Foundries and fabrication shops that put a robot on grinding and blending need a sander it can carry through a shift. We want a robot-mounted pneumatic disc sander with a manual tool changer, and the solenoid valve that switches its air. The robot sets path, tilt and force.

An operator must take the tool off and put it back bare-handed, the same way round every time. The disc has to work close to upright walls without the wrist touching them. Exhaust air must be steerable away from the workpiece. The air must shut off when the control signal or its power is lost. Worn motor parts are changed on site.

| Need | Target or limit |
|---|---|
| Disc | 178 mm, on a 5/8-11 UNC spindle |
| Speed | 8,500 rpm, never above |
| Power | 970 W at 6.2 bar |
| Air use | at most 1,300 L/min |
| Hose connection | takes a 3/8 NPT nipple |
| Sanding force | 100 N anywhere on the disc |
| Snagged disc | 2.8 N m at the spindle, no damage |
| Robot flange | ISO 9409-1-63-4-M6 |
| Disc face to flange face | at most 160 mm |
| Longest dimension | at most 350 mm |
| Disc's leading edge | at least 150 mm ahead of the flange axis |
| Mass on the wrist | at most 4 kg |
| Hand force to change the tool | at most 100 N; must stand 150 N |
| Control | 24 V DC, at most 0.5 A |
| Volume | 500 a year |
| Works cost | at most 1,300 euros |

The designer's answer:

I start with what the disc does to the tool. At 8,500 rpm, 970 W is 970 / 890 = 1.1 N m. A push of 100 N on the rim, 89 mm out, tips the spindle with 8.9 N m. These loads set the spindle. The height and length limits set the layout.

**Fitting the motor under 160 mm**

A vane motor is small for its power, and 970 W takes about 20 cm³ a turn at 15,600 rpm. Standing it upright over the disc is the simplest layout. But motor (79 mm), governor (41 mm), pad and spindle nose (33 mm) and changer (24 mm) come to 177 mm before any reduction. So the motor lies down, 71 mm above the disc face, and a bevel pair turns the corner.

I could leave out the reduction and run the motor at spindle speed. It would then need 2.1 times the displacement, so the 54 mm cylinder grows to 113 mm and the tool from 312 to 371 mm. That is over the limit. The spiral bevels therefore have 10 and 21 teeth, and the motor runs at 17,850 rpm when the disc runs at 8,500.

The flange could stand over the spindle, but then the changer's rim, 51 mm out, stands only 38 mm inside the disc's edge. At 145 mm up, a tilt of 15° toward a wall closes that gap. I set its axis 79 mm back along the motor, which puts the disc's leading edge 79 + 89 = 168 mm ahead. The price is a longer lever on the wrist: 100 N × 168 mm = 16.8 N m.

**Motor, governor and spindle**

The rotor is 30 mm in diameter and runs 2 mm off centre in a 34.1 mm bore, which leaves 0.05 mm where it seals. Rotor and cylinder are case-hardened 16MnCr5, ground. The four vanes are phenolic laminate, light enough to run on the bore with oil mist. The rear bearing locates the rotor and takes the air's thrust, about 220 N. A ground ring, picked from grades 0.01 mm apart, sets the end gaps. The front bearing floats on a wave spring. Two hexagon couplings with an acetal insert join rotor and pinion, so the pinion keeps its own pair of 6001 bearings.

Unloaded, a vane motor runs away, so it needs a governor. Two pivoted flyweights push a sleeve toward a seat in the rear cover. At 7,400 spindle rpm each weight gives about 33 N at its toe, and the spring, compressed 5 mm at 13.3 N/mm, holds 66 N. The sleeve then begins to close, and by calculation it shuts at 8,300 rpm. Its edge has the diameter of its guide, so the air hardly pushes it.

The spindle runs in a 6203 under the gear and a needle bearing at the top, 43.5 mm apart. The tipping moment puts 8,900 / 43.5 = 205 N on each, small for either, as both are rated at over 4,000 N. Bending is highest at the lower end of the gear's keyseat, where the shaft is 12 mm: 205 N × 38 mm / 132 mm³ = 59 MPa. It reverses at every turn, and keyseat, shoulder and press fit may treble it to 177 MPa; 16MnCr5 endures about 400. A snag of 2.8 N m loads the gear's teeth with 2,800 / 18.3 = 153 N, about 50 MPa at the root. Collar and retainer have left-hand threads, which the bearing's drag tightens.

**Air in, air out**

Air enters through the inlet and the governor's seat, passes a 6.5 mm feed hole and leaves the cylinder through six 6 mm ports. It runs forward along the housing, through an 11 mm duct, to a ring-shaped chamber in the near boss. A black cap with three vents turns there by hand through a full circle, held by an O-ring's friction. The duct is the narrowest passage on the way out: 95 mm² for some 19 L/s of free air. It and the felt silencer under the cap will cost some back pressure.

The valve stays off the tool. On the wrist it would add 0.3 kg and a cable that has to be unplugged at each change. It is a bought 3/2 valve, normally closed, so losing the 24 V shuts the supply and vents the hose. The user runs a 10 mm hose from it to the inlet, behind a filter, regulator and lubricator.

**Holding the tool on**

A 100 N push at the disc's front edge tries to lever the tool plate off about its own rim: 100 × (168 − 36) / 36 = 367 N of clamping needed. I choose 1,000 N from a disc spring round a pull stud. Screws would need a tool, and a bayonet means twisting the whole sander with its hose. Instead a sliding catch with a 10° ramp lifts the stud by 0.5 mm. Greased, that ramp could creep back, so a link drives the catch, and its pin in the lever stands 6° past centre when shut. A ball plunger keeps the lever there. Two dowels 160° apart let the tool on one way only.

**What 1,300 euros allows**

The housing is sand-cast A356: one piece for head, barrel, duct and bosses. A die would have to be paid off over 500 a year, and milling from solid wastes metal and machine time. It is cast on its side, with a riser on the thick swell of the barrel. Seats, threads, holes and boss faces are then machined.

For the bracket, a milled cradle would start from a 194 × 112 × 78 mm block, 4.6 kg of aluminium, to leave a fraction of a kilogram. I fold it from 3 mm 5052 sheet instead and weld the six corners into a closed shell. The dowel holes are reamed after welding, because welding moves them. M10 side screws hold the head. At 30 N m the near one pulls with about 16 kN, so it clamps through a steel bush, with 16,000 / 196, about 80 MPa, under the bush's foot. Pad, bearings, pins and valve are bought.

**Building and servicing**

The pinion, adapter and assembled motor slide in from the rear, and the rear cover clamps the stack metal to metal. The spindle unit screws in from below, shimmed for backlash. The sander is hung in the bracket, then the inlet screws onto the cover's spigot and grips the bracket's rear leg. For new vanes, the inlet and side screws come off, the sander slides forward and down, and the cover and then the governor unscrew to open the motor. An oiler on the head's nose feeds a felt wick over the gears.

**Check against the brief**

- Disc and spindle thread: met, 178 mm and 5/8-11 UNC.
- Speed: missed, because a governor that sticks would let the unloaded disc run past 8,500 rpm. A working one is shut at 8,300 rpm by calculation; to be tested on every tool before its pad goes on. At full power the disc turns at about 7,400 rpm. A second overspeed cut-out must be added that shuts the air if the governor sticks; its trip speed has to be worked out within the 200 rpm from 8,300 to 8,500, or with the governor set lower, and it may lengthen the tool.
- Power: to be tested, because of the duct and the silencer.
- Air use: estimated at 1,150 L/min; to be tested.
- Hose connection: met, with a straight thread that needs sealant.
- 100 N: the spindle and the clamping hold it; the bracket is to be tested. As a working load it is missed near the rim: at a friction of 0.3 and 89 mm out it asks 100 × 0.3 × 0.089 = 2.67 N m, just over the 2.6 N m at which the motor stalls. Full power, 970 W at 7,400 rpm, is 1.25 N m, enough for about 47 N there. Running at 7,400 rpm with 100 N there would take 2.67 × 775 = 2,070 W. Can the buyer accept 47 N at the rim?
- Snag of 2.8 N m: met, with 50 MPa at the teeth, which stand about 400, and 2,800 / (6 × 4 × 1.5) = 78 MPa on the key, whose C45 yields at over 300.
- Flange pattern: met, four M6 on a 63 mm circle.
- Height 145 mm (at most 160), length 312 mm (at most 350), leading edge 168 mm (at least 150): met. An upright wall ahead stays clear of any wrist that reaches less than 168 mm from the flange axis.
- Mass: estimated at 3.0 to 3.4 kg on the wrist; to be weighed.
- Hand force: estimated at 35 N greased and 70 N dry; to be tested. At 150 N the lever's arm sees about 210 MPa and its open stop about 370 MPa, which 42CrMo4 stands, but the lever's stainless steel 420 only if hardened, as it yields near 345 MPa annealed; the lever's drawing must ask for that. A catch that jams near the link's dead centre could still overload the link, so the need to stand 150 N is missed. The lever's leverage has no limit there, so a spring must be added between lever and catch that yields before any part breaks, yet holds the catch firm in use; its load and room have to be worked out. The changer passes no air, so a bare-handed change is missed until the hose has a hand coupling, which isn't in the model. Will the buyer fit one, or must it be supplied?
- One way round, steerable exhaust: met.
- Control: met, 3 W / 24 V = 125 mA of 500. Air shuts off on power loss, but there is no brake and the disc coasts down. The cell's gate must stay locked until the disc stands still, a time to be measured.
- Vanes changed on site: met, with hand tools, fresh sealant and threadlocker. The motor's bearings, rotor and cylinder come out the same way, but how to set the end gaps again on site has to be worked out. Life over full shifts: to be tested.
- Cost: not costed; quotes at 500 a year must be added up against the 1,300 euros before release. The cast housing, folded bracket and bought parts serve it.

One more trade-off: the past-centre link and its plunger are the only lock. No separate safety latch backs them up. One must be added that holds the tool plate by itself until a hand frees it; it takes room in the changer.

To the buyer: the model below still lacks the overspeed cut-out, the yielding spring behind the catch and the second latch. It can't be released until all three are built in and tested and you have answered on the 47 N and the hose coupling, and no sander may run before the gate's lock works.

design.py (build123d, millimetres) builds the pieces and their assembly, and ends with product, the parts list, where each made piece names the folder of its shop programs. Its other words: bodies: what moves as one, the first standing still; joins: how the copies of a body hold; joints: a tree, each at 0 in the pose drawn; after: joints that move first; holds_by: the pair that keeps a setting, or hand, or load; lifted: off the floor for this move; flexible: thin and springy; stops: copies that meet at the end of a range; loops: pins that close a linkage; couples: gears, screws, belts and cables; followers: pushed along until they touch; springs: their two ends; cables: drawn only; order: each copy with the way it comes from, and how far; show: about six seconds of the product at work; stands: false if it is held, hung or bolted down; mounted: what a wall, door or bench holds; comes_out: pulls right out; beside: lies by the product; hosted: borne by the machine named in part_of; part_of: the larger machine; carries: the load of its use; yearly: how many are made in a year; spec: the ratings, loads, sizes and flows of such a product; drives: what moves each axis; tools: tool points with their payload. Part 1 of 3:

FILE: design.py
"""Robot-mounted pneumatic right-angle disc sander: 970 W vane motor, 8,500 rpm, 178 mm pad, on a manual tool changer."""
import functools
from math import acos, asin, atan, atan2, cos, degrees, dist, hypot, log, pi, radians, sin, sqrt, tan

from build123d import *


# ---------------------------------------------------------------- layout
# The spindle stands on the origin and the motor lies along -X. A station is a distance behind the spindle's axis.
MOTOR_Z = 71
BRACKET_Z = 121
WRIST_X = -79
PLAY = 0.04  # slip and running fits, taken off the shaft
PRESS = 0.03
PIN_PRESS = 0.02  # dowels, oiler and needle cup in their reamed holes
TIGHT = 0.01  # the spindle bearing's ground seat, m5; the other ball bearings are clamped on k5 journals and slide into H6 bores
EDGE = 0.4  # lead-in on shaft ends and bores
UP = (Align.CENTER, Align.CENTER, Align.MIN)
DOWN = (Align.CENTER, Align.CENTER, Align.MAX)

# Ball bearings: bore, outside, width, outside of the inner ring
B6000, B6001, B6203 = (10, 26, 8, 15.1), (12, 28, 8, 17.1), (17, 40, 12, 24.4)
NEEDLE, NEEDLE_PLAY = (10, 14, 10), 0.03  # HK1010 drawn cup; its rollers leave that play on an h5 journal

# Threads: major diameter, pitch
SPINDLE_THREAD = (15.875, 25.4 / 11)  # 5/8-11 UNC
COUPLING_THREAD = (9.525, 25.4 / 24)  # 3/8-24 UNF
# The hose port takes a 3/8 NPT nipple with sealant. It is the straight form that ASME B1.20.1 gives for that, 3/8-18 NPSC, chased to full height
# on a pitch diameter of 15.95, as the shop's machines cut no taper thread
PORT_THREAD, PORT_MINOR, PORT_FLAT = (17, 25.4 / 18), 14.9, 0.1
VALVE_THREAD = (13.157, 25.4 / 19)  # G1/4
COVER_THREAD, INLET_THREAD = (52, 1), (24, 1)
COLLAR_THREAD, RETAINER_THREAD, GOVERNOR_THREAD = (48, 1), (42, 1), (8, 1)  # left-handed
M5, M6, M10 = (5, 0.8), (6, 1), (10, 1.5)
RELIEF = 1.7  # length of a fine thread's run-out groove

# Spiral bevel pair, 17,850 to 8,500 rpm; stub teeth, crowned along the face; a shim behind each gear sets its mounting distance
MODULE, PINION_TEETH, GEAR_TEETH, FACE_WIDTH = 2, 10, 21, 6
PRESSURE_ANGLE, SPIRAL_ANGLE = 20, 20
ADDENDUM, DEDENDUM, SHIFT, BACKLASH, CROWN = 0.8, 1.1, 0.25, 0.16, 0.015
RATIO = GEAR_TEETH / PINION_TEETH
CONE = MODULE * hypot(PINION_TEETH, GEAR_TEETH) / 2
TOE = (CONE - FACE_WIDTH) / CONE
GEAR_FLOOR, GEAR_BACK, GEAR_HUB_D, GEAR_BORE = 9.5, 14.5, 22, 12  # depths from the cone's apex
KEY_W, KEY_L, KEY_DEPTH, KEY_Z = 4, 8, 2.5, 56.7  # DIN 6885 A
CLIP_GROOVE, CLIP_GROOVE_W, CLIP_T, CLIP_BACK, CLIP_LUG = 11.5, 1.1, 1, 1.8, 3.3  # DIN 471 12 x 1
PINION_SHIM, GEAR_SHIM_T = (12, 18, 0.3), 0.4  # DIN 988; both are picked by the contact pattern
UNDERCUT_D, UNDERCUT_W = 11.6, 1.5  # the grinding wheel's run-out on the pinion's journal, which lets the shim lie flat on the shoulder
NOSE_S, NOSE_D = 12.6, (7, 9)  # the wick wipes this smooth cone on the pinion, which throws the oil into the teeth

# Vane motor, 20 cm3 a turn; at 6.2 bar and 15,600 rpm it gives about 970 W on 1,150 L/min
MOTOR_D, WAIST_D, LAND_L = 46, 41.5, 20
MOTOR_FIT = MOTOR_D - 0.03  # g6: plates and cylinder stray by less than the 0.05 between rotor and bore
ROTOR_D, CYLINDER_BORE, ECCENTRIC, CYLINDER_L = 30, 34.1, 2, 54
FRONT_GAP, REAR_GAP = 0.05, 0.02  # rotor to end plates at rest; under the air's thrust the rear bearing gives 0.02, which leaves 0.03 and 0.04
VANES, VANE_T, VANE_H, VANE_END_H, SLOT_W, SLOT_R = 4, 3, 8.4, 6.5, 3.1, 6.3
FEED_D, FEED_R, FEED_ANGLE, FEED_DEPTH = 6.5, 17.5, -55, 16  # angles from the line where the rotor seals; it turns toward minus
KICK_W, KICK_DEPTH, KICK_R = 2.2, 2, 8.7  # leads air under the vanes; narrower than a vane, whose end bridges it
PORT_D, PORT_ANGLES, PORT_ROWS = 6, (125, 75), (7, 17, 27)
PIN_D, PIN_L, PIN_R = 3, 8, 18  # ISO 8750 coiled pins
PIN_DEPTH, CLOCK_PROUD, CLOCK_S, NOTCH_S, NOTCH_W = 4.5, 2, 137, 134.5, 3.2
PLATE_HUB_D, PLATE_FLANGE, PLATE_FLAT = 33, 5, 20.75
SPACER_D, GAP_RING_D, WAVE_T, FLOAT = 16, 13, 1, 0.5  # the front bearing floats, and the wave spring behind it draws the rotor forward with 50 N
COUPLING_AF, COUPLING_PLAY, COUPLING_CORNERS, COUPLING_L, COUPLING_FLANGE, COUPLING_FLANGE_D, INSERT_D = 14, 0.1, 15.4, 10, 1.5, 17, 22
INSERT_PLAY, THREAD_UNDER = 0.3, 1.2  # at each end of the insert; how far a thread's run-out lies under its bearing
ADAPTER_BORE, ADAPTER_SEAL = 24, 1.6
# The cover's shoulder clamps the whole stack on the rear plate's flange, metal to metal; the seam between cover and housing takes up its tolerances
REAR_FLANGE_D, REAR_FLANGE_T, COVER_SEAM = 49.6, 2.5, 0.6
COVER_BORE, MOTOR_SEAL, MOTOR_SEAL_DEPTH = 41.6, (43, 2), 1.5

# Stations
PINION_ROOM_S, PINION_ROOM_D, PINION_SEAT_S = 10, 25.5, 27
COUPLING_S = PINION_SEAT_S + 2 * B6001[2]
BORE_S = COUPLING_S + 4
ROTOR_COUPLING_S = COUPLING_S + COUPLING_L + 1
FRONT_BEARING_S = ROTOR_COUPLING_S + COUPLING_L
FRONT_PLATE_S = FRONT_BEARING_S - FLOAT
CYLINDER_S = FRONT_BEARING_S + B6001[2] + 4
REAR_PLATE_S = CYLINDER_S + CYLINDER_L
REAR_BEARING_S = REAR_PLATE_S + 4
GOVERNOR_S = REAR_BEARING_S + B6000[2]
STACK_END_S = GOVERNOR_S + 0.5
ROTOR_S = ROTOR_COUPLING_S

# Governor: two pivoted flyweights lift a sleeve against 66 to 93 N toward a seat in the rear cover. It starts to shut with the spindle at
# 7,400 rpm and is shut at 8,300, which leaves room for its friction under 8,500. The sleeve's edge has the diameter of its guide, so the air is balanced.
# Screwed home on its shoulder, the stem gives the highest speed and leaves the sleeve 2 mm of travel to spare; backed out it only gives less
WEIGHTS, WEIGHT_R, WEIGHT_Z, WEIGHT_T, WEIGHT_W, WEIGHT_ARM, WEIGHT_PIN = 2, 16, 8, 3, 4, 10.5, (2, 12)
TOE_REACH, TOE_W, GOVERNOR_LIFT = 7.5, 2.4, 2
CARRIER_D, CARRIER_FLATS, CARRIER_Z, CARRIER_TOP, WEIGHT_SLOT_W, WEIGHT_SLOT_R = 39, 14, 3, 11, 3.3, 6.6
GUIDE_D, GOVERNOR_NECK_D, GOVERNOR_L, GOVERNOR_TAP = 12, 13, 21, 11.5
SLEEVE_FLANGE_D, SLEEVE_D, SLEEVE_TAIL_D, SLEEVE_LAND, SLEEVE_HOLE, SLEEVE_FLOOR, SLEEVE_END = 21, 16, 14, 0.2, 8, 22.5, 40
SLEEVE_Z = WEIGHT_Z - GOVERNOR_LIFT / 2  # at half lift the toes bear level with their pins, and hardly slide
STEM_D, STEM_HEAD_L, STEM_ENGAGED, STEM_SLOT = 7.6, 2, 8, 1.2
GOVERNOR_SPRING = dict(wire=1.5, outer=11.4, active_coils=4, free_length=19.5, fitted_length=14.5)

# Housing. Head: radius and height; barrel: station and radius
HEAD_Z, HEAD_FACE_D, STOCK = 47.5, 73, 2
HEAD_CURVE = [(29, HEAD_Z - 5), (27.6, 60), (24.5, 79), (20.8, 92), (17.5, 98.5), (11, 101.2), (0, 102)]
BARREL_CURVE = [(0, 24), (30, 24.3), (46, 27), (62, 29.2), (85, 30.2), (111, 31), (121, 29.8), (128, 28)]
COVER_S, HOUSING_END_S = BARREL_CURVE[-1][0], STACK_END_S - REAR_FLANGE_T - 1
NEAR_BOSS_Y, NEAR_BOSS_D = -43, 42
FAR_BOSS_Y, FAR_BOSS_Z, FAR_BOSS_D = 44, 77, 28
NECK_BLEND, FAR_BLEND, NEAR_BLEND = 6, 4, 3
LABEL_S, LABEL_L, LABEL_H, LABEL_Y = 92, 54, 26, -27
ARROW_Z, ARROW_R, ARROW_TIP, ARROW_TAIL, ARROW_HEAD_W, ARROW_W = 57.5, 28.6, 7, 13, 8, 4  # raised on the head: the way that the pad turns; its barbs lie on the parting
DUCT, DUCT_D, DUCT_WALL = [(-13, -34.5), (-64, -16.2)], 11, 3.5  # exhaust, from the motor's bore past the adapter seal's seat to the near boss
CHAMBER_D, CHAMBER_Y, CHAMBER_ROUND, POST_D, POST_PILOT = 34, -29, 2, 24, 2
SIDE_THREAD_L = 18
REGISTER_D, REGISTER_L, GEAR_ROOM_D, GEAR_ROOM_Z, HEAD_THREAD_Z = 49, 5, 45, 63.5, 59.5
WICK_D, WICK_Z, WICK_T, TONGUE_W, TONGUE_S, OIL_PLATE_L, NEEDLE_Z = 24, 74.5, 8, 10, 14.8, 3, 85.5
OILER_D, OILER_L, OILER_X, OILER_Z, OIL_WAY_D = 6, 7, 24, 80, 3

# Spindle unit
COLLAR_Z, COLLAR_D = 33, 53
COLLAR_TOP, COLLAR_LIP_D, COLLAR_LIP_T, COLLAR_ROOM_D = 59, 34, 2.5, 42
BEARING_Z, SPINDLE_D, SPINDLE_FLATS, FLATS_L = 41, 24, 21, 5
SPINDLE_Z, SPINDLE_TOP, JOURNAL_Z = 2, 94.5, 64.5
FELT_D, FELT_T, FELT_Z = 30, 3, 37
SPANNER_D, SPANNER_DEPTH, COLLAR_SPANNER_R, RETAINER_SPANNER_R = 3, 2.5, 23.8, 16.3

# Backing pad: a catalogue wear part, with its hub and nut
PAD_D, PAD_RIM, PAD_RING_R, PAD_FLANGE_R, PAD_BOSS_D, PAD_BOSS_Z, PAD_WALL = 178, 2.8, 77, 45, 55, 18.5, 3
PAD_HOLES, PAD_HOLE_D, PAD_HOLE_R, PAD_HOLE_ANGLE, PAD_SEAT_Z = 12, 5, 41, 3, 4
PAD_RIBS, PAD_RIB_W, PAD_RIB_LEAN = 24, 1.6, 35
HUB_Z, HUB_TOP, HUB_D, HUB_FLANGE_D, HUB_FLANGE_Z, HUB_FLANGE_T, HUB_SHANK_D, HUB_NECK_D = 4.5, 25.5, 40, 50, 15.5, 4, 29, 26
NUT_D, NUT_T, NUT_NECK_D, NUT_L, NUT_SPANNER_R = 36, 2.2, 22, 10, 14  # the neck takes a disc's 22 mm hole

# Rear end
COVER_D, COVER_END_D, COVER_FLATS, COVER_TAPER_S, COVER_FLATS_S, COVER_END_S = 56, 50, 46, 155, 167, 176
# The cover's spigot passes through the bracket's leg and carries the governor's seat; the inlet is a cap nut on it
COVER_ROOM_D, MOUTH_D, SEAT_BORE, SPIGOT_PLAIN, SPIGOT_THREAD_S, SPIGOT_END_S, SPIGOT_NOSE_D = 52, 18, 11.5, 2.5, 188, 196, 20
INLET_SEAL, INLET_SEAL_S, INLET_GROOVE_D, INLET_GROOVE_W = (17.5, 1.5), 193.5, 17.6, 2
INLET_D, INLET_FLATS, INLET_FLATS_L, INLET_END_S = 36, 32, 16, 223
PORT_L, PORT_RELIEF, PORT_CLEAR_D = 14, 3, 17.4
SEAT_S = GOVERNOR_S + SLEEVE_END + GOVERNOR_LIFT

# Exhaust deflector
DEFLECTOR_L, DEFLECTOR_WALL, DEFLECTOR_END, DEFLECTOR_ROUND = 17.2, 2, 3.2, 2.5
VENT_D, VENT_Z, VENT_DEPTH, VENT_ANGLES = 8.5, 9.5, 5, (-28, 0, 28)
# The side screws are tightened to 30 N m, about 16 kN: 80 MPa under the bush's foot
BUSH_D, BUSH_FLANGE_D, BUSH_FLANGE_T, FRICTION_D, FRICTION_DEPTH, SILENCER_T = 20, 28, 1.5, 25.4, 1.3, 5
BUSH_BORE, DEFLECTOR_HUB_D, DEFLECTOR_HUB_Z = 10.5, 26, 5.5  # the hub runs on the bush, and backs the felt against the air
WASHER, SMALL_WASHER = (10.2, 18.1, 2.2), (6.1, 11.8, 1.6)  # DIN 127 B, M10 and M6

# Bracket, seen from above: its outer corners, anticlockwise from the rear
SHEET, BEND_R, SEAM = 3, 4, 0.3  # all six corner seams are TIG welded through and dressed flush
BEND_OUT = BEND_R + SHEET
FRONT_X, REAR_X, REAR_Y, NEAR_Y = 14.5, -COVER_END_S - SHEET, 31, -65
PLAN = [(REAR_X, -REAR_Y), (-33, NEAR_Y), (FRONT_X, NEAR_Y), (FRONT_X, FAR_BOSS_Y + SHEET), (-16, FAR_BOSS_Y + SHEET), (REAR_X, REAR_Y)]
SKIRT_H, FAR_SKIRT_H, ARCH_H, LIP_H, EAR_R, EAR_FOOT = 32, 26, 12.5, 14.5, 12, 24
WELD_DEPTHS = (SKIRT_H, SKIRT_H, LIP_H, LIP_H, FAR_SKIRT_H, SKIRT_H)
WINDOW_X, WINDOW_Y, WINDOW_L, WINDOW_W, WINDOW_R = -10, -9, 20, 47, 5
TAB_W, TAB_H, TAB_X, TAB_RELIEF = 18, 17, -26, 3
EAR_HOLE, LEG_HOLE, PLATE_HOLE, PLATE_SCREW_R = 11, 24.5, 6.6, 25

# Tool changer. Its own X points at the lever's lobe. Wrist face: ISO 9409-1-63-4-M6
LOBE_ANGLE, CHANGER_Z, CHANGER_D, CHANGER_H = -118, BRACKET_Z + 0.5, 102, 23.5
PILOT_D, PILOT_H, WRIST_R, DOWEL_D, DOWEL_DEPTH, WRIST_GRIP, WRIST_HEAD_D = 40, 5.5, 31.5, 6, 7, 6, 10.5
RIM_BREAK = 0.4  # chamfer on both edges of the rim, where the hand works the lever
WRIST_DOWEL_L = 12  # 5 proud: the flange's pin hole and recess are 6 deep at least
PIVOT_X, PIVOT_D, LOBE_R, LOBE_SPREAD = 54.5, 5, 8, 21
NOTCH_ANGLE, NOTCH_R, NOTCH_DEPTH, NOTCH_ROUND = 80, 24, 4, 5
DETENT_R, DETENT_ANGLE = 45, 39
SPARE_HOLES = [(DETENT_R, DETENT_ANGLE, 9.5, M6[0]), (45, 193, 9.5, 5.5), (47, -37, 5.5, 3.4)]  # radius, angle, counterbore, hole; the first holds the detent
SPARE_DEPTH, WAY_W, WAY_FROM, WAY_TO, WAY_DEPTH, DIMPLE_D = 5, 5.5, 24, 33, 2.5, 4.5
LIGHT_R, LIGHT_W, LIGHT_DEPTH, LIGHT_ARCS = 44, 8, 18, [(102, 178), (208, 308)]  # lightening pockets from below
TOOL_PLATE_D, TOOL_PLATE_T = 74, 8
# The dowels are not opposite, so the tool couples one way only; they run on through the bracket and locate it
TOOL_DOWEL_R, TOOL_DOWEL_ANGLES, TOOL_DOWEL_L = 27, (110, 270), 18
CEILING = BRACKET_Z + TOOL_PLATE_T - CHANGER_Z
# The catch's flat ramp lifts the stud off the bracket against a disc spring, which draws the halves together with 1,000 N: three times what 100 N on
# the pad's edge asks, and still 900 N after 0.25 of wear. The ramp bears with 600 MPa. Stud, ramp and link pins are greased with MoS2 paste
STUD_D, STUD_H, STUD_HEAD_D, STUD_HEAD_T, STUD_ROOT_D, STUD_LIFT = 16, 17, 24, 2, 8, 0.5
DISC_D, DISC_BORE, DISC_T, DISC_FITTED = 40, 20.4, 1, 1.35  # DIN 2093 C 40, 2.3 high when free
RAMP_ANGLE, RAMP_H, RAMP_LEAD, RAMP_LEAD_ANGLE = 10, 1.5, 0.8, 30  # its height over the catch's axis, at the stud's root
CATCH_Z, CATCH_D, CATCH_HEAD_D, CATCH_HEAD_L, CATCH_TIP_X, CATCH_PIN_IN = 13, 6, 8.6, 7.5, 4.4, 3
CATCH_ANGLE, CATCH_WAY_D, CATCH_WAY_X, LINER_X = 2, 9, 32, 9  # the way is turned aside to clear a wrist screw
LINER = (CATCH_D, 8, 10)  # ISO 3547
# A link joins the catch to a pin in the lever, which pushes it in and pulls it out: 35 N at the tip, 70 N if dry. Shut, the pin stands 6 degrees past centre
CRANK, CRANK_ANGLE, LEVER_SWING, LEVER_HUB_R, LEVER_HUB_OFF = 5.5, 182, 94, 5.2, 3.3
LINK_L, LINK_T, LINK_EYE_D, LINK_WAIST, LINK_HOLE, FORK_W = 12, 3, 5.2, 3.6, 3.1, 3.3
FORK_ANGLE, FORK_FLOOR = 215, 1.7  # the way that the lever's slot looks, and its floor from the pivot
# A ball plunger drops into a tongue on the lever and keeps it shut
PLUNGER_L, PLUNGER_BALL, PLUNGER_STROKE, DETENT_HOLE, DETENT_W, DETENT_ROUND, DETENT_HEADING, DETENT_ROOM = 14, 3.5, 1, 2.2, 6, 3.2, 35, 8
POCKET_X, POCKET_W, POCKET_R = 45.7, 17, 3.2
LEVER_Z, LEVER_H, LEVER_T, LEVER_GAP, FLARE_ANGLE, TIP_R, TIP_ANGLE = 4.5, 13, 4.4, 0.2, 60, 63, 86
TAIL_H, TAIL_ARC, TAIL_HUB_R, TAIL_ROUND, LUG_FROM, LUG_TO = 3, (280, 300), 4.3, 1.6, -2, 4.5  # open, the lever's tail meets a lug of the pivot plate
PIVOT_PLATE_X, PIVOT_SCREW_R, PIVOT_SCREW_ANGLE, PIVOT_HOLE, PIVOT_BOSS_D, PIVOT_BOSS_Z = 39, 45, 15, 5.5, 8, 10.3
PIVOT_PLATE_T, LOBE_Z = LEVER_Z - LEVER_GAP, LEVER_Z + LEVER_H + LEVER_GAP

# Solenoid valve: its own X runs from the end cap to the coil, and P and R face -Y
VALVE_AT, VALVE_ANGLE = (-150, 296), 90
VALVE_W, VALVE_H, CAP_L, VALVE_L, PILOT_L, COIL_WASHER_T, COIL_L = 35, 22, 8, 46, 23, 1.5, 30
PORT_P, PORT_A, PORT_R, PORT_DEPTH = 19, 31, 43, 9
SPOOL_D, SPOOL_STROKE, GALLERY_PITCH, PISTON_D = 11, 6, 8, 16
PILOT_X = CAP_L + VALVE_L
COIL_X = PILOT_X + PILOT_L + COIL_WASHER_T
PLUG_Y, PLUG_W, CORD_Y, CORD_D = VALVE_W / 2 + 1.5, 27, 35, 6  # EN 175301-803 form B
PLUG_SEAM, GRIP_L, GRIP_D, GRIP_WEB_T, GRIP_EYE_D = 8, 13, 15, 10, 3
HANK_AT, HANK_ANGLE, HANK_L, HANK_W = (-180, 392), 130, 520, 244


# ---------------------------------------------------------------- sketches that many pieces share
def polar(r, angle, about=(0, 0)):
    return (about[0] + r * cos(radians(angle)), about[1] + r * sin(radians(angle)))


def contour(*rows, start=0.0, bore=False):
    """A turned outline as (radius, z), rising from start. A row is (diameter, z where it ends[, chamfer]); two diameters make a cone."""
    corners, z = [], start
    for d, end, *edge in rows:
        first, last = d if isinstance(d, tuple) else (d, d)
        size = edge[0] if edge else EDGE * (first == last)
        corners += [(first / 2, z, size), (last / 2, end, size)]
        z = end
    side, points = -1 if bore else 1, []
    for k, (r, z, size) in enumerate(corners):
        beside = k + 1 if k % 2 else k - 1
        step = side * (r - corners[beside][0]) if 0 <= beside < len(corners) else r
        size = min(size, step if step < 1.3 else 0.8 * step)
        if size > 0.05:
            points += [(r, z - size), (r - side * size, z)] if k % 2 else [(r - side * size, z), (r, z + size)]
        else:
            points.append((r, z))
    return [p for k, p in enumerate(points) if k == 0 or dist(p, points[k - 1]) > 1e-6]


def half_section(outside, inside=(), plane=Plane.XZ):
    """The section between two contours. A bore that stops short of an end is blind."""
    low, high = outside[0][1], outside[-1][1]
    inside = list(inside)
    if not inside or inside[0][1] > low + 1e-6:
        inside = [(0, low)] + ([(0, inside[0][1])] if inside and inside[0][0] else []) + inside
    if inside[-1][1] < high - 1e-6:
        inside += ([(0, inside[-1][1])] if inside[-1][0] else []) + [(0, high)]
    with BuildSketch(plane) as section:
        with BuildLine():
            Polyline(*outside, *reversed(inside), close=True)
        make_face()
    return section.sketch


def ring(outside, bore):
    with BuildSketch() as section:
        Circle(outside / 2)
        Circle(bore / 2, mode=Mode.SUBTRACT)
    return section.sketch


def hexagon(across, plane=Plane.XY):
    with BuildSketch(plane) as section:
        RegularPolygon(across / 2, 6, major_radius=False)
    return section.sketch


def flats(across, angles, z):
    """What milling takes away to leave flats that face the given angles."""
    with BuildSketch(Plane.XY.offset(z)) as waste:
        for angle in angles:
            with Locations(Location(polar(across / 2 + across / 8, angle), angle)):
                Rectangle(across / 4, across * 0.7)
    return waste.sketch


def drilled(d, depth, at, along):
    """A blind hole with the point of a 140 degree drill."""
    with BuildPart() as hole:
        revolve(half_section([(d / 2, 0), (d / 2, depth), (0.01, depth + d / 2 * tan(radians(20)))]), Axis.Z)
    return Plane(at, z_dir=along) * hole.part


def root_of(thread):
    """The diameter of the run-out groove behind a male thread."""
    return round(thread[0] - 1.5 * thread[1], 1)


def thread(size, male, start, end, left=False):
    start, end = [p if isinstance(p, tuple) else (0, 0, p) for p in (start, end)]
    return {"male": male, "d": size[0], "pitch": size[1], "from": start, "to": end, **({"left": True} if left else {})}


# ---------------------------------------------------------------- housing
MOTOR_AXIS = Plane((0, 0, MOTOR_Z), x_dir=(0, 0, -1), z_dir=(-1, 0, 0))  # Z is the station; X points at the sealing line
NEAR_AXIS = Plane((0, 0, MOTOR_Z), x_dir=(1, 0, 0), z_dir=(0, -1, 0))
FAR_AXIS = Plane((0, 0, FAR_BOSS_Z), x_dir=(-1, 0, 0), z_dir=(0, 1, 0))
DUCT_AXIS = Plane((*DUCT[0], MOTOR_Z), x_dir=(0, 0, 1), z_dir=(DUCT[1][0] - DUCT[0][0], DUCT[1][1] - DUCT[0][1], 0))
HEAD_BORE = contour((REGISTER_D, HEAD_Z + REGISTER_L + 0.5), (COLLAR_THREAD[0], HEAD_THREAD_Z, 0), (COLLAR_THREAD[0] + 0.4, HEAD_THREAD_Z + RELIEF, 0),
                    (GEAR_ROOM_D, GEAR_ROOM_Z, 0), ((GEAR_ROOM_D, WICK_D), WICK_Z - OIL_PLATE_L), (WICK_D, WICK_Z + WICK_T, 0),
                    (NEEDLE[1] - PIN_PRESS, NEEDLE_Z + NEEDLE[2]), (NEEDLE[1] - PIN_PRESS, NEEDLE_Z + NEEDLE[2] + 1, 0), start=HEAD_Z, bore=True)
MOTOR_BORE = contour((PINION_ROOM_D, PINION_SEAT_S, 0), (B6001[1], BORE_S, 0), (MOTOR_D, HOUSING_END_S), start=PINION_ROOM_S, bore=True)
HOUSING_SPIGOT = contour((root_of(COVER_THREAD), COVER_S + RELIEF, 0), (COVER_THREAD[0], HOUSING_END_S, 0.7), start=COVER_S)


@functools.cache
def housing_skin():
    """The casting's outside, with stock on the faces that are machined. It parts at y = 0."""
    with BuildPart() as skin:
        with BuildSketch(Plane.XZ):
            with BuildLine():
                Spline(*HEAD_CURVE, tangents=((-0.06, 1), (-1, 0)))
                Polyline(HEAD_CURVE[-1], (0, HEAD_CURVE[0][1]), HEAD_CURVE[0])
            make_face()
        revolve(axis=Axis.Z)
        with BuildSketch(Plane.XZ.shift_origin((0, 0, MOTOR_Z))):
            with BuildLine():
                side = Spline(*[(-s, r) for s, r in BARREL_CURVE])
                end = -HOUSING_END_S - STOCK
                Polyline(side @ 1, (end, BARREL_CURVE[-1][1] - 0.3), (end - 1, 0), (0, 0), side @ 0)
            make_face()
        revolve(axis=Axis((0, 0, MOTOR_Z), (1, 0, 0)))
        fillet(skin.edges(Select.NEW), NECK_BLEND)
        with Locations(FAR_AXIS):
            Cone(FAR_BOSS_D / 2 + 5, FAR_BOSS_D / 2, FAR_BOSS_Y + STOCK, align=UP)
        fillet(skin.edges(Select.NEW), FAR_BLEND)
        with Locations(NEAR_AXIS):
            Cone(NEAR_BOSS_D / 2 + 1, NEAR_BOSS_D / 2, STOCK - NEAR_BOSS_Y, align=UP, rotation=(0, 0, 180))
        fillet(skin.edges(Select.NEW), NEAR_BLEND)
        with BuildSketch(DUCT_AXIS):  # a rib over the duct, with draft toward the barrel
            Circle(DUCT_D / 2 + DUCT_WALL)
            Trapezoid(DUCT_D + 2 * DUCT_WALL + 1.6, DUCT_D + 2 * DUCT_WALL, 87.4, rotation=180, align=(Align.CENTER, Align.MAX))
        extrude(amount=dist(*DUCT), dir=DUCT_AXIS.z_dir)
        with BuildSketch(Plane((-LABEL_S, LABEL_Y, MOTOR_Z), x_dir=(1, 0, 0), z_dir=(0, -1, 0))):
            RectangleRounded(LABEL_L, LABEL_H, 2)
        extrude(amount=5, taper=-15, mode=Mode.SUBTRACT)
        with BuildPart():
            with BuildSketch(Plane((0, 0, ARROW_Z), x_dir=(0, 1, 0), z_dir=(1, 0, 0))):
                Polygon((-ARROW_TIP, 0), (0, -ARROW_HEAD_W / 2), (0, -ARROW_W / 2), (ARROW_TAIL, 0.5 - ARROW_W / 2), (ARROW_TAIL, 0), align=None)
                mirror(about=Plane.XZ)
            extrude(amount=ARROW_R + 1)
            with Locations((0, 0, ARROW_Z)):
                Cone(ARROW_R + 0.5, ARROW_R - 0.5, ARROW_HEAD_W + 2, rotation=(0, 0, 180), mode=Mode.INTERSECT)
    return skin.part


@functools.cache
def exhaust_room():
    """The cored ring in the near boss, and the duct that feeds it."""
    with BuildPart() as room:
        with Locations(NEAR_AXIS.offset(-CHAMBER_Y)):
            Cylinder(CHAMBER_D / 2, CHAMBER_Y - NEAR_BOSS_Y + STOCK, align=UP)
            Cylinder(POST_D / 2, -NEAR_BOSS_Y, align=UP, mode=Mode.SUBTRACT)
        fillet(room.edges().group_by(Axis.Y)[-1], CHAMBER_ROUND)
        with BuildPart():
            with Locations(DUCT_AXIS):
                Cylinder(DUCT_D / 2, dist(*DUCT), align=UP)
            with Locations(NEAR_AXIS):
                Cylinder(POST_D / 2 + 0.5, -NEAR_BOSS_Y, align=UP, mode=Mode.SUBTRACT)
    return room.part


def make_housing():
    with BuildPart() as housing:
        add(housing_skin())
        add(exhaust_room(), mode=Mode.SUBTRACT)
        with Locations((0, 0, HEAD_Z)):
            Cylinder(HEAD_FACE_D / 2, 10, align=DOWN, mode=Mode.SUBTRACT)
        with Locations(NEAR_AXIS.offset(-NEAR_BOSS_Y), FAR_AXIS.offset(FAR_BOSS_Y)):
            Cylinder(NEAR_BOSS_D, 2 * STOCK, align=UP, mode=Mode.SUBTRACT)
        far = HOUSING_END_S + 3 * STOCK
        behind = Plane(MOTOR_AXIS.origin, x_dir=MOTOR_AXIS.x_dir, z_dir=-MOTOR_AXIS.y_dir)
        motor = Axis(MOTOR_AXIS.origin, MOTOR_AXIS.z_dir)
        revolve(half_section([(COVER_D, COVER_S), (COVER_D, far)], HOUSING_SPIGOT + [(0, HOUSING_END_S), (0, far)], behind), motor, mode=Mode.SUBTRACT)
        revolve(half_section(MOTOR_BORE, plane=behind), motor, mode=Mode.SUBTRACT)
        revolve(half_section(HEAD_BORE), Axis.Z, mode=Mode.SUBTRACT)
        # notch for the motor's clocking pin
        with BuildSketch(MOTOR_AXIS.offset(NOTCH_S)):
            with Locations((MOTOR_D / 2, 0)):
                Rectangle(10, NOTCH_W)
        extrude(amount=10, mode=Mode.SUBTRACT)
        for y, z, way in ((NEAR_BOSS_Y, MOTOR_Z, 1), (FAR_BOSS_Y, FAR_BOSS_Z, -1)):
            add(drilled(M10[0], SIDE_THREAD_L, (0, y, z), (0, way, 0)), mode=Mode.SUBTRACT)
        with Locations(NEAR_AXIS.offset(-NEAR_BOSS_Y)):
            Cylinder(BUSH_D / 2, POST_PILOT + 0.5, align=DOWN, mode=Mode.SUBTRACT)
        with Locations(Plane((OILER_X - OILER_L, 0, OILER_Z), z_dir=(1, 0, 0))):
            Cylinder((OILER_D - PIN_PRESS) / 2, 2 * OILER_L, align=UP, mode=Mode.SUBTRACT)
            Cylinder(OIL_WAY_D / 2, OILER_X - OILER_L, align=DOWN, mode=Mode.SUBTRACT)
    return housing.part


# cover and inlet are drawn at their stations
COVER_START, INLET_S = COVER_S + COVER_SEAM, -REAR_X
SPIGOT_RELIEF_S, GROOVE_S = COVER_END_S + SPIGOT_PLAIN, INLET_SEAL_S - INLET_GROOVE_W / 2
MOTOR_SEAL_D = MOTOR_SEAL[0] + 2 * MOTOR_SEAL[1]
COVER_OUTSIDE = contour((COVER_D, COVER_TAPER_S), ((COVER_D, COVER_END_D), COVER_FLATS_S), (COVER_END_D, COVER_END_S, 0.8), (INLET_THREAD[0], SPIGOT_RELIEF_S, 0),
                        (root_of(INLET_THREAD), SPIGOT_RELIEF_S + RELIEF, 0), (INLET_THREAD[0], SPIGOT_THREAD_S, 0.7), (SPIGOT_NOSE_D - 2 * PLAY, GROOVE_S, 0),
                        (INLET_GROOVE_D, GROOVE_S + INLET_GROOVE_W, 0), (SPIGOT_NOSE_D - 2 * PLAY, SPIGOT_END_S, 0.2), start=COVER_START)
COVER_INSIDE = contour((COVER_THREAD[0], STACK_END_S - RELIEF, 0), (COVER_THREAD[0] + 0.4, STACK_END_S, 0), (MOTOR_SEAL_D, STACK_END_S + MOTOR_SEAL_DEPTH, 0), (COVER_BORE, STACK_END_S + 4, 0),
                       (COVER_ROOM_D, COVER_TAPER_S + 1, 0), (COVER_ROOM_D - 5, COVER_FLATS_S - 2, 0), (COVER_BORE, COVER_FLATS_S, 0), (MOUTH_D, SEAT_S), (SEAT_BORE, SPIGOT_END_S, 0),
                       start=COVER_START, bore=True)


def make_rear_cover():
    with BuildPart() as cover:
        revolve(half_section(COVER_OUTSIDE, COVER_INSIDE), Axis.Z)
        extrude(flats(COVER_FLATS, range(30, 360, 60), COVER_FLATS_S), COVER_END_S - COVER_FLATS_S, mode=Mode.SUBTRACT)
    return cover.part


INLET_THREAD_S, INLET_FLOOR_S = SPIGOT_THREAD_S + 0.5, SPIGOT_END_S + 2
PORT_S, PORT_MOUTH_S = INLET_END_S - PORT_L, INLET_END_S - (PORT_CLEAR_D - PORT_MINOR) / 2
INLET_OUTSIDE = contour((INLET_D, INLET_END_S, 0.8), start=INLET_S)
INLET_INSIDE = contour((INLET_THREAD[0], INLET_THREAD_S, 0), (INLET_THREAD[0] + 0.4, INLET_THREAD_S + RELIEF, 0), ((SPIGOT_NOSE_D + 1, SPIGOT_NOSE_D), INLET_THREAD_S + RELIEF + 1.4),
                       (SPIGOT_NOSE_D, INLET_FLOOR_S, 0), (PORT_MINOR, PORT_S - PORT_RELIEF, 0), (PORT_CLEAR_D, PORT_S, 0), (PORT_MINOR, PORT_MOUTH_S, 0), ((PORT_MINOR, PORT_CLEAR_D), INLET_END_S),
                       start=INLET_S, bore=True)


def port_groove():
    """One turn of the port's 60 degree thread."""
    (major, pitch), depth = PORT_THREAD, (PORT_THREAD[0] - PORT_MINOR) / 2 + 0.05
    with BuildPart() as groove:
        with BuildLine():
            turn = Helix(pitch, pitch, major / 2)
        with BuildSketch(Plane.XZ):
            with Locations((major / 2, 0)):
                Trapezoid(PORT_FLAT + 2 * depth * tan(radians(30)), depth, 60, rotation=-90, align=(Align.CENTER, Align.MAX))
        sweep(path=turn, is_frenet=True)
    return groove.part


def make_inlet():
    groove, pitch = port_groove(), PORT_THREAD[1]
    with BuildPart() as inlet:
        revolve(half_section(INLET_OUTSIDE, INLET_INSIDE), Axis.Z)
        with Locations(*[(0, 0, INLET_END_S - k * pitch) for k in range(round(PORT_L / pitch) + 2)]):
            add(groove, mode=Mode.SUBTRACT)
        extrude(flats(INLET_FLATS, (0, 180), INLET_END_S - INLET_FLATS_L), INLET_FLATS_L, mode=Mode.SUBTRACT)
    return inlet.part


# ---------------------------------------------------------------- bevel gears, each about its cone's apex
def pitch_cone(teeth):
    return asin(MODULE * teeth / 2 / CONE)


def back_cone(teeth, height, size=1.0):
    """Radius and z at so many modules over the pitch line, on the heel, or on the toe if size is TOE."""
    cone = pitch_cone(teeth)
    return (size * (CONE * sin(cone) + height * MODULE * cos(cone)), size * (CONE * cos(cone) - height * MODULE * sin(cone)))


def half_gap(teeth, shift, height):
    """Half the angle of a tooth gap, at so many modules over the pitch line: a spherical involute, with a straight foot under the last contact."""
    cone, alpha = pitch_cone(teeth), radians(PRESSURE_ANGLE)
    base = asin(sin(cone) * cos(alpha))
    involute = lambda a: acos(cos(a) / cos(base)) / sin(base) - acos(tan(base) / tan(a))
    foot = max(base + 0.002, cone + atan((shift - 0.6) * MODULE / CONE))
    here = cone + atan(height * MODULE / CONE)
    at = max(here, foot)
    angle = (pi / 2 - 2 * shift * tan(alpha) + BACKLASH / 2 / MODULE) / teeth + involute(at) - involute(cone)
    return (angle * sin(at) - (at - here) * tan(radians(4 if shift > 0 else 11))) / sin(here)


def gap_point(teeth, shift, height, across, reach):
    """A point in the gap, reach from the apex; across runs from -1 on one flank to 1 on the other. The pinion is left-handed."""
    cone = pitch_cone(teeth)
    twist = tan(radians(SPIRAL_ANGLE)) * log(reach / (CONE - FACE_WIDTH / 2)) / sin(cone) * (-1 if shift > 0 else 1)
    crown = CROWN * (2 * (CONE - reach) / FACE_WIDTH - 1) ** 2 / (reach * sin(cone)) * (shift > 0)
    down, turn = cone + atan(height * MODULE / CONE), twist + across * (half_gap(teeth, shift, height) + crown)
    return Vector(sin(down) * cos(turn), sin(down) * sin(turn), cos(down)) * reach


def gap_section(teeth, shift, reach):
    normal = gap_point(teeth, shift, 0, 0, reach).normalized()

    def on_plane(height, across):
        far = reach
        for _ in range(4):
            far = reach * far / gap_point(teeth, shift, height, across, far).dot(normal)
        found = gap_point(teeth, shift, height, across, far)
        return found * (reach / found.dot(normal))

    root, tip = shift - DEDENDUM, shift + ADDENDUM + 0.15
    flanks = [[on_plane(root + 0.1 + (tip - root - 0.1) * k / 10, side) for k in range(11)] for side in (-1, 1)]
    floor = [on_plane(root, side * 0.75) for side in (-1, 1)]
    with BuildLine() as outline:
        for flank in flanks:
            Spline(*flank)
        Polyline(flanks[0][0], *floor, flanks[1][0])
        Polyline(flanks[0][-1], on_plane(tip + 0.3, 0), flanks[1][-1])
    return Face(outline.wire())


def tooth_gap(teeth, shift):
    with BuildPart() as gap:
        loft([gap_section(teeth, shift, CONE - FACE_WIDTH - 1.5 + k * (FACE_WIDTH + 2.5) / 4) for k in range(5)])
    return gap.part


PINION_END, PINION_THREAD_S = COUPLING_S + COUPLING_L, COUPLING_S - THREAD_UNDER
PINION_HEEL = back_cone(PINION_TEETH, SHIFT - DEDENDUM - 0.45)
PINION_TIP, PINION_NOSE = back_cone(PINION_TEETH, SHIFT + ADDENDUM), back_cone(PINION_TEETH, 0, TOE)[1]
PINION_BACK = PINION_SEAT_S - PINION_SHIM[2]
PINION_OUTSIDE = contour((NOSE_D, PINION_NOSE), start=NOSE_S) + [(PINION_TIP[0] * PINION_NOSE / PINION_TIP[1], PINION_NOSE), PINION_TIP] + contour(
    (2 * PINION_HEEL[0], PINION_BACK, 0), (UNDERCUT_D, PINION_BACK + UNDERCUT_W, 0), (B6001[0], PINION_THREAD_S),
    (root_of(COUPLING_THREAD), PINION_THREAD_S + RELIEF, 0), (COUPLING_THREAD[0], PINION_END, 0.7), start=PINION_HEEL[1])


def make_pinion():
    gap = tooth_gap(PINION_TEETH, SHIFT)
    with BuildPart() as pinion:
        revolve(half_section(PINION_OUTSIDE), Axis.Z)
        with PolarLocations(0, PINION_TEETH):
            add(gap, mode=Mode.SUBTRACT)
    return pinion.part


GEAR_END = MOTOR_Z - BEARING_Z - B6203[2]
GEAR_TOE, GEAR_HEEL = back_cone(GEAR_TEETH, ADDENDUM - SHIFT, TOE), back_cone(GEAR_TEETH, ADDENDUM - SHIFT)
GEAR_LEAN = 1 / tan(pitch_cone(GEAR_TEETH))  # of the back cone
GEAR_OUTSIDE = [GEAR_TOE] + contour(((2 * GEAR_HEEL[0], 2 * (GEAR_HEEL[0] - (GEAR_BACK - GEAR_HEEL[1]) * GEAR_LEAN)), GEAR_BACK), (GEAR_HUB_D, GEAR_END), start=GEAR_HEEL[1])
GEAR_INSIDE = [(GEAR_TOE[0] - 0.3, GEAR_TOE[1]), (GEAR_TOE[0] - 0.3 - (GEAR_FLOOR - GEAR_TOE[1]) * GEAR_LEAN, GEAR_FLOOR)] + contour((GEAR_BORE, GEAR_END), start=GEAR_FLOOR, bore=True)
KEYWAY_TO = GEAR_BORE / 2 + KEY_W - KEY_DEPTH + 0.3


def make_gear():
    gap = tooth_gap(GEAR_TEETH, -SHIFT)
    with BuildPart() as gear:
        revolve(half_section(GEAR_OUTSIDE, GEAR_INSIDE), Axis.Z)
        with PolarLocations(0, GEAR_TEETH):
            add(gap, mode=Mode.SUBTRACT)
        with Locations((KEYWAY_TO / 2, 0, GEAR_FLOOR)):
            Box(KEYWAY_TO, KEY_W, GEAR_END, align=UP, mode=Mode.SUBTRACT)
    return gear.part


# ---------------------------------------------------------------- motor
COUPLING_OUTSIDE = contour((COUPLING_FLANGE_D, COUPLING_FLANGE, 0.3), (COUPLING_CORNERS, COUPLING_L, 0.8))
COUPLING_INSIDE = contour((COUPLING_THREAD[0], COUPLING_L, 0), bore=True)


def make_coupling():
    with BuildPart() as coupling:
        revolve(half_section(COUPLING_OUTSIDE, COUPLING_INSIDE), Axis.Z)
        extrude(flats(COUPLING_AF - COUPLING_PLAY, range(30, 360, 60), COUPLING_FLANGE), COUPLING_L, mode=Mode.SUBTRACT)
    return coupling.part


INSERT_S = COUPLING_S + COUPLING_FLANGE + INSERT_PLAY
INSERT_L = FRONT_BEARING_S - COUPLING_FLANGE - INSERT_PLAY - INSERT_S
INSERT_OUTSIDE = contour((INSERT_D, INSERT_L))


def make_coupling_insert():
    with BuildPart() as insert:
        revolve(half_section(INSERT_OUTSIDE), Axis.Z)
        extrude(hexagon(COUPLING_AF), INSERT_L, mode=Mode.SUBTRACT)
    return insert.part


ADAPTER_L = FRONT_PLATE_S - COUPLING_S
ADAPTER_OUTSIDE = contour((B6001[1] - PLAY, BORE_S + ADAPTER_SEAL - COUPLING_S), (PLATE_HUB_D, ADAPTER_L))
ADAPTER_INSIDE = contour((ADAPTER_BORE, ADAPTER_L), bore=True)


def make_motor_adapter():
    with BuildPart() as adapter:
        revolve(half_section(ADAPTER_OUTSIDE, ADAPTER_INSIDE), Axis.Z)
    return adapter.part


FRONT_PLATE_L, FRONT_POCKET = CYLINDER_S - FRONT_PLATE_S, FLOAT + B6001[2] + WAVE_T
FRONT_PLATE_OUTSIDE = contour((PLATE_HUB_D, FRONT_PLATE_L - PLATE_FLANGE), (MOTOR_FIT, FRONT_PLATE_L))
FRONT_PLATE_INSIDE = contour((B6001[1], FRONT_POCKET), (B6001[3] + 5, FRONT_POCKET + 0.5, 0), (SPACER_D + 0.2, FRONT_PLATE_L, 0), bore=True)
PLATE_FLAT_ANGLES = (60, 120, 240, 300)  # the exhaust passes these


def make_front_plate():
    with BuildPart() as plate:
        revolve(half_section(FRONT_PLATE_OUTSIDE, FRONT_PLATE_INSIDE), Axis.Z)
        extrude(flats(2 * PLATE_FLAT, PLATE_FLAT_ANGLES, 0), FRONT_PLATE_L, mode=Mode.SUBTRACT)
        with Locations((PIN_R, 0, FRONT_PLATE_L)):
            Cylinder(PIN_D / 2, PIN_DEPTH - 0.5, align=DOWN, mode=Mode.SUBTRACT)
    return plate.part


# The air pushes the rotor forward with about 220 N, which the rear bearing puts on this plate's shoulder
REAR_PLATE_L, REAR_SEAT = STACK_END_S - REAR_PLATE_S, REAR_BEARING_S - REAR_PLATE_S
REAR_PLATE_OUTSIDE = contour((MOTOR_FIT, REAR_PLATE_L - REAR_FLANGE_T), (REAR_FLANGE_D, REAR_PLATE_L, 0.2))
REAR_PLATE_INSIDE = contour((GAP_RING_D + 0.2, REAR_SEAT - 0.5, 0), (B6000[3] + 5, REAR_SEAT, 0), (B6000[1], REAR_PLATE_L), bore=True)


def make_rear_plate():
    with BuildPart() as plate:
        revolve(half_section(REAR_PLATE_OUTSIDE, REAR_PLATE_INSIDE), Axis.Z)
        with Locations(polar(FEED_R, FEED_ANGLE)):
            Cylinder(FEED_D / 2, REAR_PLATE_L, align=UP, mode=Mode.SUBTRACT)
        with BuildSketch():
            with Locations(polar((FEED_R + KICK_R) / 2, FEED_ANGLE)):
                SlotCenterToCenter(FEED_R - KICK_R, KICK_W, rotation=FEED_ANGLE)
        extrude(amount=KICK_DEPTH, mode=Mode.SUBTRACT)
        with Locations((PIN_R, 0)):
            Cylinder(PIN_D / 2, PIN_DEPTH - 0.5, align=UP, mode=Mode.SUBTRACT)
        with Locations(Plane((MOTOR_D / 2 + CLOCK_PROUD - PIN_L, 0, CLOCK_S - REAR_PLATE_S), z_dir=(1, 0, 0))):
            Cylinder(PIN_D / 2, PIN_L, align=UP, mode=Mode.SUBTRACT)
    return plate.part


CYLINDER_OUTSIDE = contour((WAIST_D, CYLINDER_L - LAND_L), (MOTOR_FIT, CYLINDER_L))


def make_cylinder():
    with BuildPart() as cylinder:
        revolve(half_section(CYLINDER_OUTSIDE), Axis.Z)
        with Locations((-ECCENTRIC, 0)):
            Cylinder(CYLINDER_BORE / 2, CYLINDER_L, align=UP, mode=Mode.SUBTRACT)
        with Locations((*polar(FEED_R, FEED_ANGLE), CYLINDER_L)):
            Cylinder(FEED_D / 2, FEED_DEPTH, align=DOWN, mode=Mode.SUBTRACT)
        with Locations(*[Plane((0, 0, z), z_dir=(*polar(1, angle), 0)) for angle in PORT_ANGLES for z in PORT_ROWS]):
            Cylinder(PORT_D / 2, MOTOR_D, align=UP, mode=Mode.SUBTRACT)
        with Locations((PIN_R, 0, PIN_DEPTH / 2), (PIN_R, 0, CYLINDER_L - PIN_DEPTH / 2)):
            Cylinder(PIN_D / 2, PIN_DEPTH, mode=Mode.SUBTRACT)
    return cylinder.part


ROTOR_FRONT, ROTOR_BACK = CYLINDER_S + FRONT_GAP - ROTOR_S, REAR_PLATE_S - REAR_GAP - ROTOR_S
# The rear bearing locates the rotor: the governor's body clamps its inner ring on the gap ring, which is picked from grades 0.01 apart
ROTOR_SEAT, ROTOR_TAIL = FRONT_BEARING_S + THREAD_UNDER - ROTOR_S, GOVERNOR_S - EDGE - ROTOR_S
ROTOR_L = ROTOR_TAIL + RELIEF + GOVERNOR_THREAD[0]
ROTOR_OUTSIDE = contour((COUPLING_THREAD[0], ROTOR_SEAT - RELIEF, 0.7), (root_of(COUPLING_THREAD), ROTOR_SEAT, 0), (B6001[0], ROTOR_FRONT), (ROTOR_D, ROTOR_BACK, 0),
                        (B6000[0], ROTOR_TAIL, 0.3), (root_of(GOVERNOR_THREAD), ROTOR_TAIL + RELIEF, 0), (GOVERNOR_THREAD[0], ROTOR_L, 0.7))


def make_rotor():
    with BuildPart() as rotor:
        revolve(half_section(ROTOR_OUTSIDE), Axis.Z)
        with BuildSketch():
            with PolarLocations(SLOT_R, VANES):
                Rectangle(ROTOR_D / 2, SLOT_W, align=(Align.MIN, Align.CENTER))
        extrude(amount=ROTOR_L, mode=Mode.SUBTRACT)
    return rotor.part


VANE_L = CYLINDER_L - FRONT_GAP - REAR_GAP - PLAY


def vane_outline():
    """The straight edge, which runs on the bore, lies along X at y = 0."""
    with BuildSketch() as outline:
        with BuildLine():
            Polyline((0, -VANE_END_H), (0, 0), (VANE_L, 0), (VANE_L, -VANE_END_H))
            ThreePointArc((VANE_L, -VANE_END_H), (VANE_L / 2, -VANE_H), (0, -VANE_END_H))
        make_face()
    return outline.sketch


def make_vane():
    with BuildPart() as vane:
        extrude(vane_outline(), VANE_T / 2, both=True)
        fillet(vane.edges().filter_by(Axis.X).group_by(Axis.Y)[-1], VANE_T / 2 - 0.01)
    return vane.part


def vane_reach(angle):
    """How far from the rotor's axis a vane meets the bore."""
    nose = VANE_T / 2
    return nose - ECCENTRIC * cos(radians(angle)) + sqrt((CYLINDER_BORE / 2 - nose) ** 2 - (ECCENTRIC * sin(radians(angle))) ** 2) - 0.01


SPACER_L = CYLINDER_S + FRONT_GAP - FRONT_BEARING_S - B6001[2]
SPACER_OUTSIDE, SPACER_INSIDE = contour((SPACER_D, SPACER_L, 0.2)), contour((B6001[0] + PLAY, SPACER_L), bore=True)


def make_rotor_spacer():
    with BuildPart() as spacer:
        revolve(half_section(SPACER_OUTSIDE, SPACER_INSIDE), Axis.Z)
    return spacer.part


GAP_RING_L = REAR_SEAT + REAR_GAP
GAP_RING_OUTSIDE, GAP_RING_INSIDE = contour((GAP_RING_D, GAP_RING_L, 0.2)), contour((B6000[0] + PLAY, GAP_RING_L, 0.2), bore=True)


def make_gap_ring():
    with BuildPart() as spacer:
        revolve(half_section(GAP_RING_OUTSIDE, GAP_RING_INSIDE), Axis.Z)
    return spacer.part

# ---------------------------------------------------------------- governor, all heights from the rear bearing's face
GOVERNOR_OUTSIDE = contour((GOVERNOR_NECK_D, CARRIER_Z, 0.2), (CARRIER_D, CARRIER_TOP, 0.3), (GUIDE_D - PLAY, GOVERNOR_L))
GOVERNOR_INSIDE = contour((GOVERNOR_THREAD[0], GOVERNOR_TAP - RELIEF, 0), (GOVERNOR_THREAD[0] + 0.4, GOVERNOR_TAP, 0), (M5[0], GOVERNOR_L, 0), bore=True)
FLANGE_ROOM_D, FLANGE_ROOM_Z = SLEEVE_FLANGE_D + 4, SLEEVE_Z - 0.3
WEIGHT_ANGLES = [k * 360 / WEIGHTS for k in range(WEIGHTS)]


def make_governor_body():
    with BuildPart() as body:
        revolve(half_section(GOVERNOR_OUTSIDE, GOVERNOR_INSIDE), Axis.Z)
        extrude(Plane.XY.offset(FLANGE_ROOM_Z) * ring(FLANGE_ROOM_D, GOVERNOR_NECK_D), CARRIER_TOP, mode=Mode.SUBTRACT)
        with BuildSketch(Plane.XY.offset(CARRIER_Z)):
            with PolarLocations(CARRIER_FLATS / 2, WEIGHTS, start_angle=90):
                Rectangle(CARRIER_D, CARRIER_D, align=(Align.MIN, Align.CENTER))
            with PolarLocations(WEIGHT_SLOT_R, WEIGHTS):
                Rectangle(CARRIER_D, WEIGHT_SLOT_W, align=(Align.MIN, Align.CENTER))
        extrude(amount=CARRIER_TOP, mode=Mode.SUBTRACT)
        with Locations(*[Plane((*polar(WEIGHT_R, angle), WEIGHT_Z), z_dir=(0, 1, 0)) for angle in WEIGHT_ANGLES]):
            Cylinder((WEIGHT_PIN[0] - PIN_PRESS) / 2, CARRIER_D, mode=Mode.SUBTRACT)
    return body.part


TOE_Y, WEIGHT_HOLE = SLEEVE_Z - WEIGHT_Z - TOE_W / 2, WEIGHT_PIN[0] + 0.1
WEIGHT_SWING = degrees(asin((TOE_Y + GOVERNOR_LIFT) / hypot(TOE_REACH, TOE_Y)) - atan(TOE_Y / TOE_REACH))


def weight_outline():
    """About its pin: the arm stands along the rotor, and the toe reaches in under the sleeve's flange."""
    heel = TOE_Y - TOE_W / 2 + WEIGHT_W / 2
    with BuildSketch() as outline:
        with Locations((0, (heel + WEIGHT_ARM) / 2)):
            SlotCenterToCenter(WEIGHT_ARM - heel, WEIGHT_W, rotation=90)
        with Locations((-TOE_REACH, TOE_Y)):
            Circle(TOE_W / 2)
            Rectangle(TOE_REACH, TOE_W, align=(Align.MIN, Align.CENTER))
        fillet(outline.vertices().sort_by_distance((-WEIGHT_W / 2, TOE_Y + TOE_W / 2))[0], 1)
    return outline.sketch


def make_flyweight():
    with BuildPart() as weight:
        extrude(weight_outline(), WEIGHT_T / 2, both=True)
        Hole(WEIGHT_HOLE / 2)
    return weight.part


SLEEVE_OUTSIDE = contour((SLEEVE_FLANGE_D, SLEEVE_Z + 1.5, 0.2), (SLEEVE_D, CARRIER_TOP + 2), (SLEEVE_TAIL_D, SLEEVE_END - 1.5, 0), ((SLEEVE_TAIL_D, GUIDE_D + 2 * SLEEVE_LAND), SLEEVE_END), start=SLEEVE_Z)
SLEEVE_INSIDE = contour((GOVERNOR_NECK_D + 0.6, CARRIER_TOP + 0.3, 0.2), (GUIDE_D, GOVERNOR_L), (SLEEVE_HOLE, SLEEVE_FLOOR, 0), (GUIDE_D, SLEEVE_END, 0), start=SLEEVE_Z, bore=True)


def make_governor_sleeve():
    with BuildPart() as sleeve:
        revolve(half_section(SLEEVE_OUTSIDE, SLEEVE_INSIDE), Axis.Z)
    return sleeve.part


STEM_START, STEM_SEAT, STEM_HEAD_D = GOVERNOR_L - STEM_ENGAGED, SLEEVE_FLOOR + GOVERNOR_SPRING["fitted_length"], GOVERNOR_SPRING["outer"]
STEM_THREAD_END = GOVERNOR_L - 1.3
STEM_OUTSIDE = contour((M5[0], STEM_THREAD_END, 0.5), (root_of(M5), GOVERNOR_L, 0), (STEM_D, STEM_SEAT, 0), (STEM_HEAD_D, STEM_SEAT + STEM_HEAD_L, 0.3), start=STEM_START)


def make_governor_stem():
    with BuildPart() as stem:
        revolve(half_section(STEM_OUTSIDE), Axis.Z)
        with Locations((0, 0, STEM_SEAT + STEM_HEAD_L)):
            Box(STEM_HEAD_D + 1, STEM_SLOT + 0.3, STEM_SLOT, align=DOWN, mode=Mode.SUBTRACT)
    return stem.part


def coil_spring(wire, outer, fitted_length, **_):
    with BuildPart() as spring:
        extrude(ring(outer, outer - 2 * wire), fitted_length)
    return spring.part


def make_governor_spring():
    return coil_spring(**GOVERNOR_SPRING)


# ---------------------------------------------------------------- spindle unit, all heights from the floor
CLIP_Z, SEAT_TOP = MOTOR_Z - GEAR_FLOOR, BEARING_Z + B6203[2] - 0.4
SPINDLE_OUTSIDE = contour((SPINDLE_THREAD[0], HUB_TOP - 4, 1.5), (root_of(SPINDLE_THREAD), HUB_TOP, 0), (SPINDLE_D, BEARING_Z), (B6203[0] + TIGHT, SEAT_TOP), (GEAR_BORE + PRESS, CLIP_Z, 0),
                          (CLIP_GROOVE, CLIP_Z + CLIP_GROOVE_W, 0), (GEAR_BORE - PLAY, JOURNAL_Z - 0.6, 0), ((GEAR_BORE - PLAY, GEAR_BORE - 1), JOURNAL_Z), (NEEDLE[0], SPINDLE_TOP, 0.8), start=SPINDLE_Z)


def make_spindle():
    with BuildPart() as spindle:
        revolve(half_section(SPINDLE_OUTSIDE), Axis.Z)
        extrude(flats(SPINDLE_FLATS, (0, 180), COLLAR_Z - FLATS_L), FLATS_L + 0.5, mode=Mode.SUBTRACT)  # for a spanner
        with BuildSketch(Plane.YZ.offset(GEAR_BORE / 2 - KEY_DEPTH)):
            with Locations((0, KEY_Z)):
                SlotOverall(KEY_L, KEY_W, rotation=90)
        extrude(amount=KEY_W, mode=Mode.SUBTRACT)
    return spindle.part


COLLAR_SHOULDER, REGISTER_TOP = HEAD_Z - GEAR_SHIM_T, HEAD_Z + REGISTER_L
COLLAR_OUTSIDE = contour((COLLAR_D, COLLAR_SHOULDER), (REGISTER_D - PLAY, REGISTER_TOP), (root_of(COLLAR_THREAD), REGISTER_TOP + RELIEF, 0), (COLLAR_THREAD[0], COLLAR_TOP, 0.7), start=COLLAR_Z)
COLLAR_INSIDE = contour((RETAINER_THREAD[0], BEARING_Z - RELIEF, 0), (RETAINER_THREAD[0] + 0.4, BEARING_Z, 0), (B6203[1], BEARING_Z + B6203[2]), (COLLAR_LIP_D, BEARING_Z + B6203[2] + COLLAR_LIP_T),
                        (COLLAR_ROOM_D, COLLAR_TOP), start=COLLAR_Z, bore=True)


def make_spindle_collar():
    with BuildPart() as collar:
        revolve(half_section(COLLAR_OUTSIDE, COLLAR_INSIDE), Axis.Z)
        with Locations((COLLAR_SPANNER_R, 0, COLLAR_Z), (-COLLAR_SPANNER_R, 0, COLLAR_Z)):
            Cylinder(SPANNER_D / 2, SPANNER_DEPTH, align=UP, mode=Mode.SUBTRACT)
    return collar.part


RETAINER_OUTSIDE = contour((RETAINER_THREAD[0], BEARING_Z - RELIEF, 0.7), (B6203[1] - 0.4, BEARING_Z, 0.2), start=COLLAR_Z)
RETAINER_INSIDE = contour((SPINDLE_D + 0.6, FELT_Z), (FELT_D, BEARING_Z - 0.6), (COLLAR_LIP_D, BEARING_Z, 0), start=COLLAR_Z, bore=True)
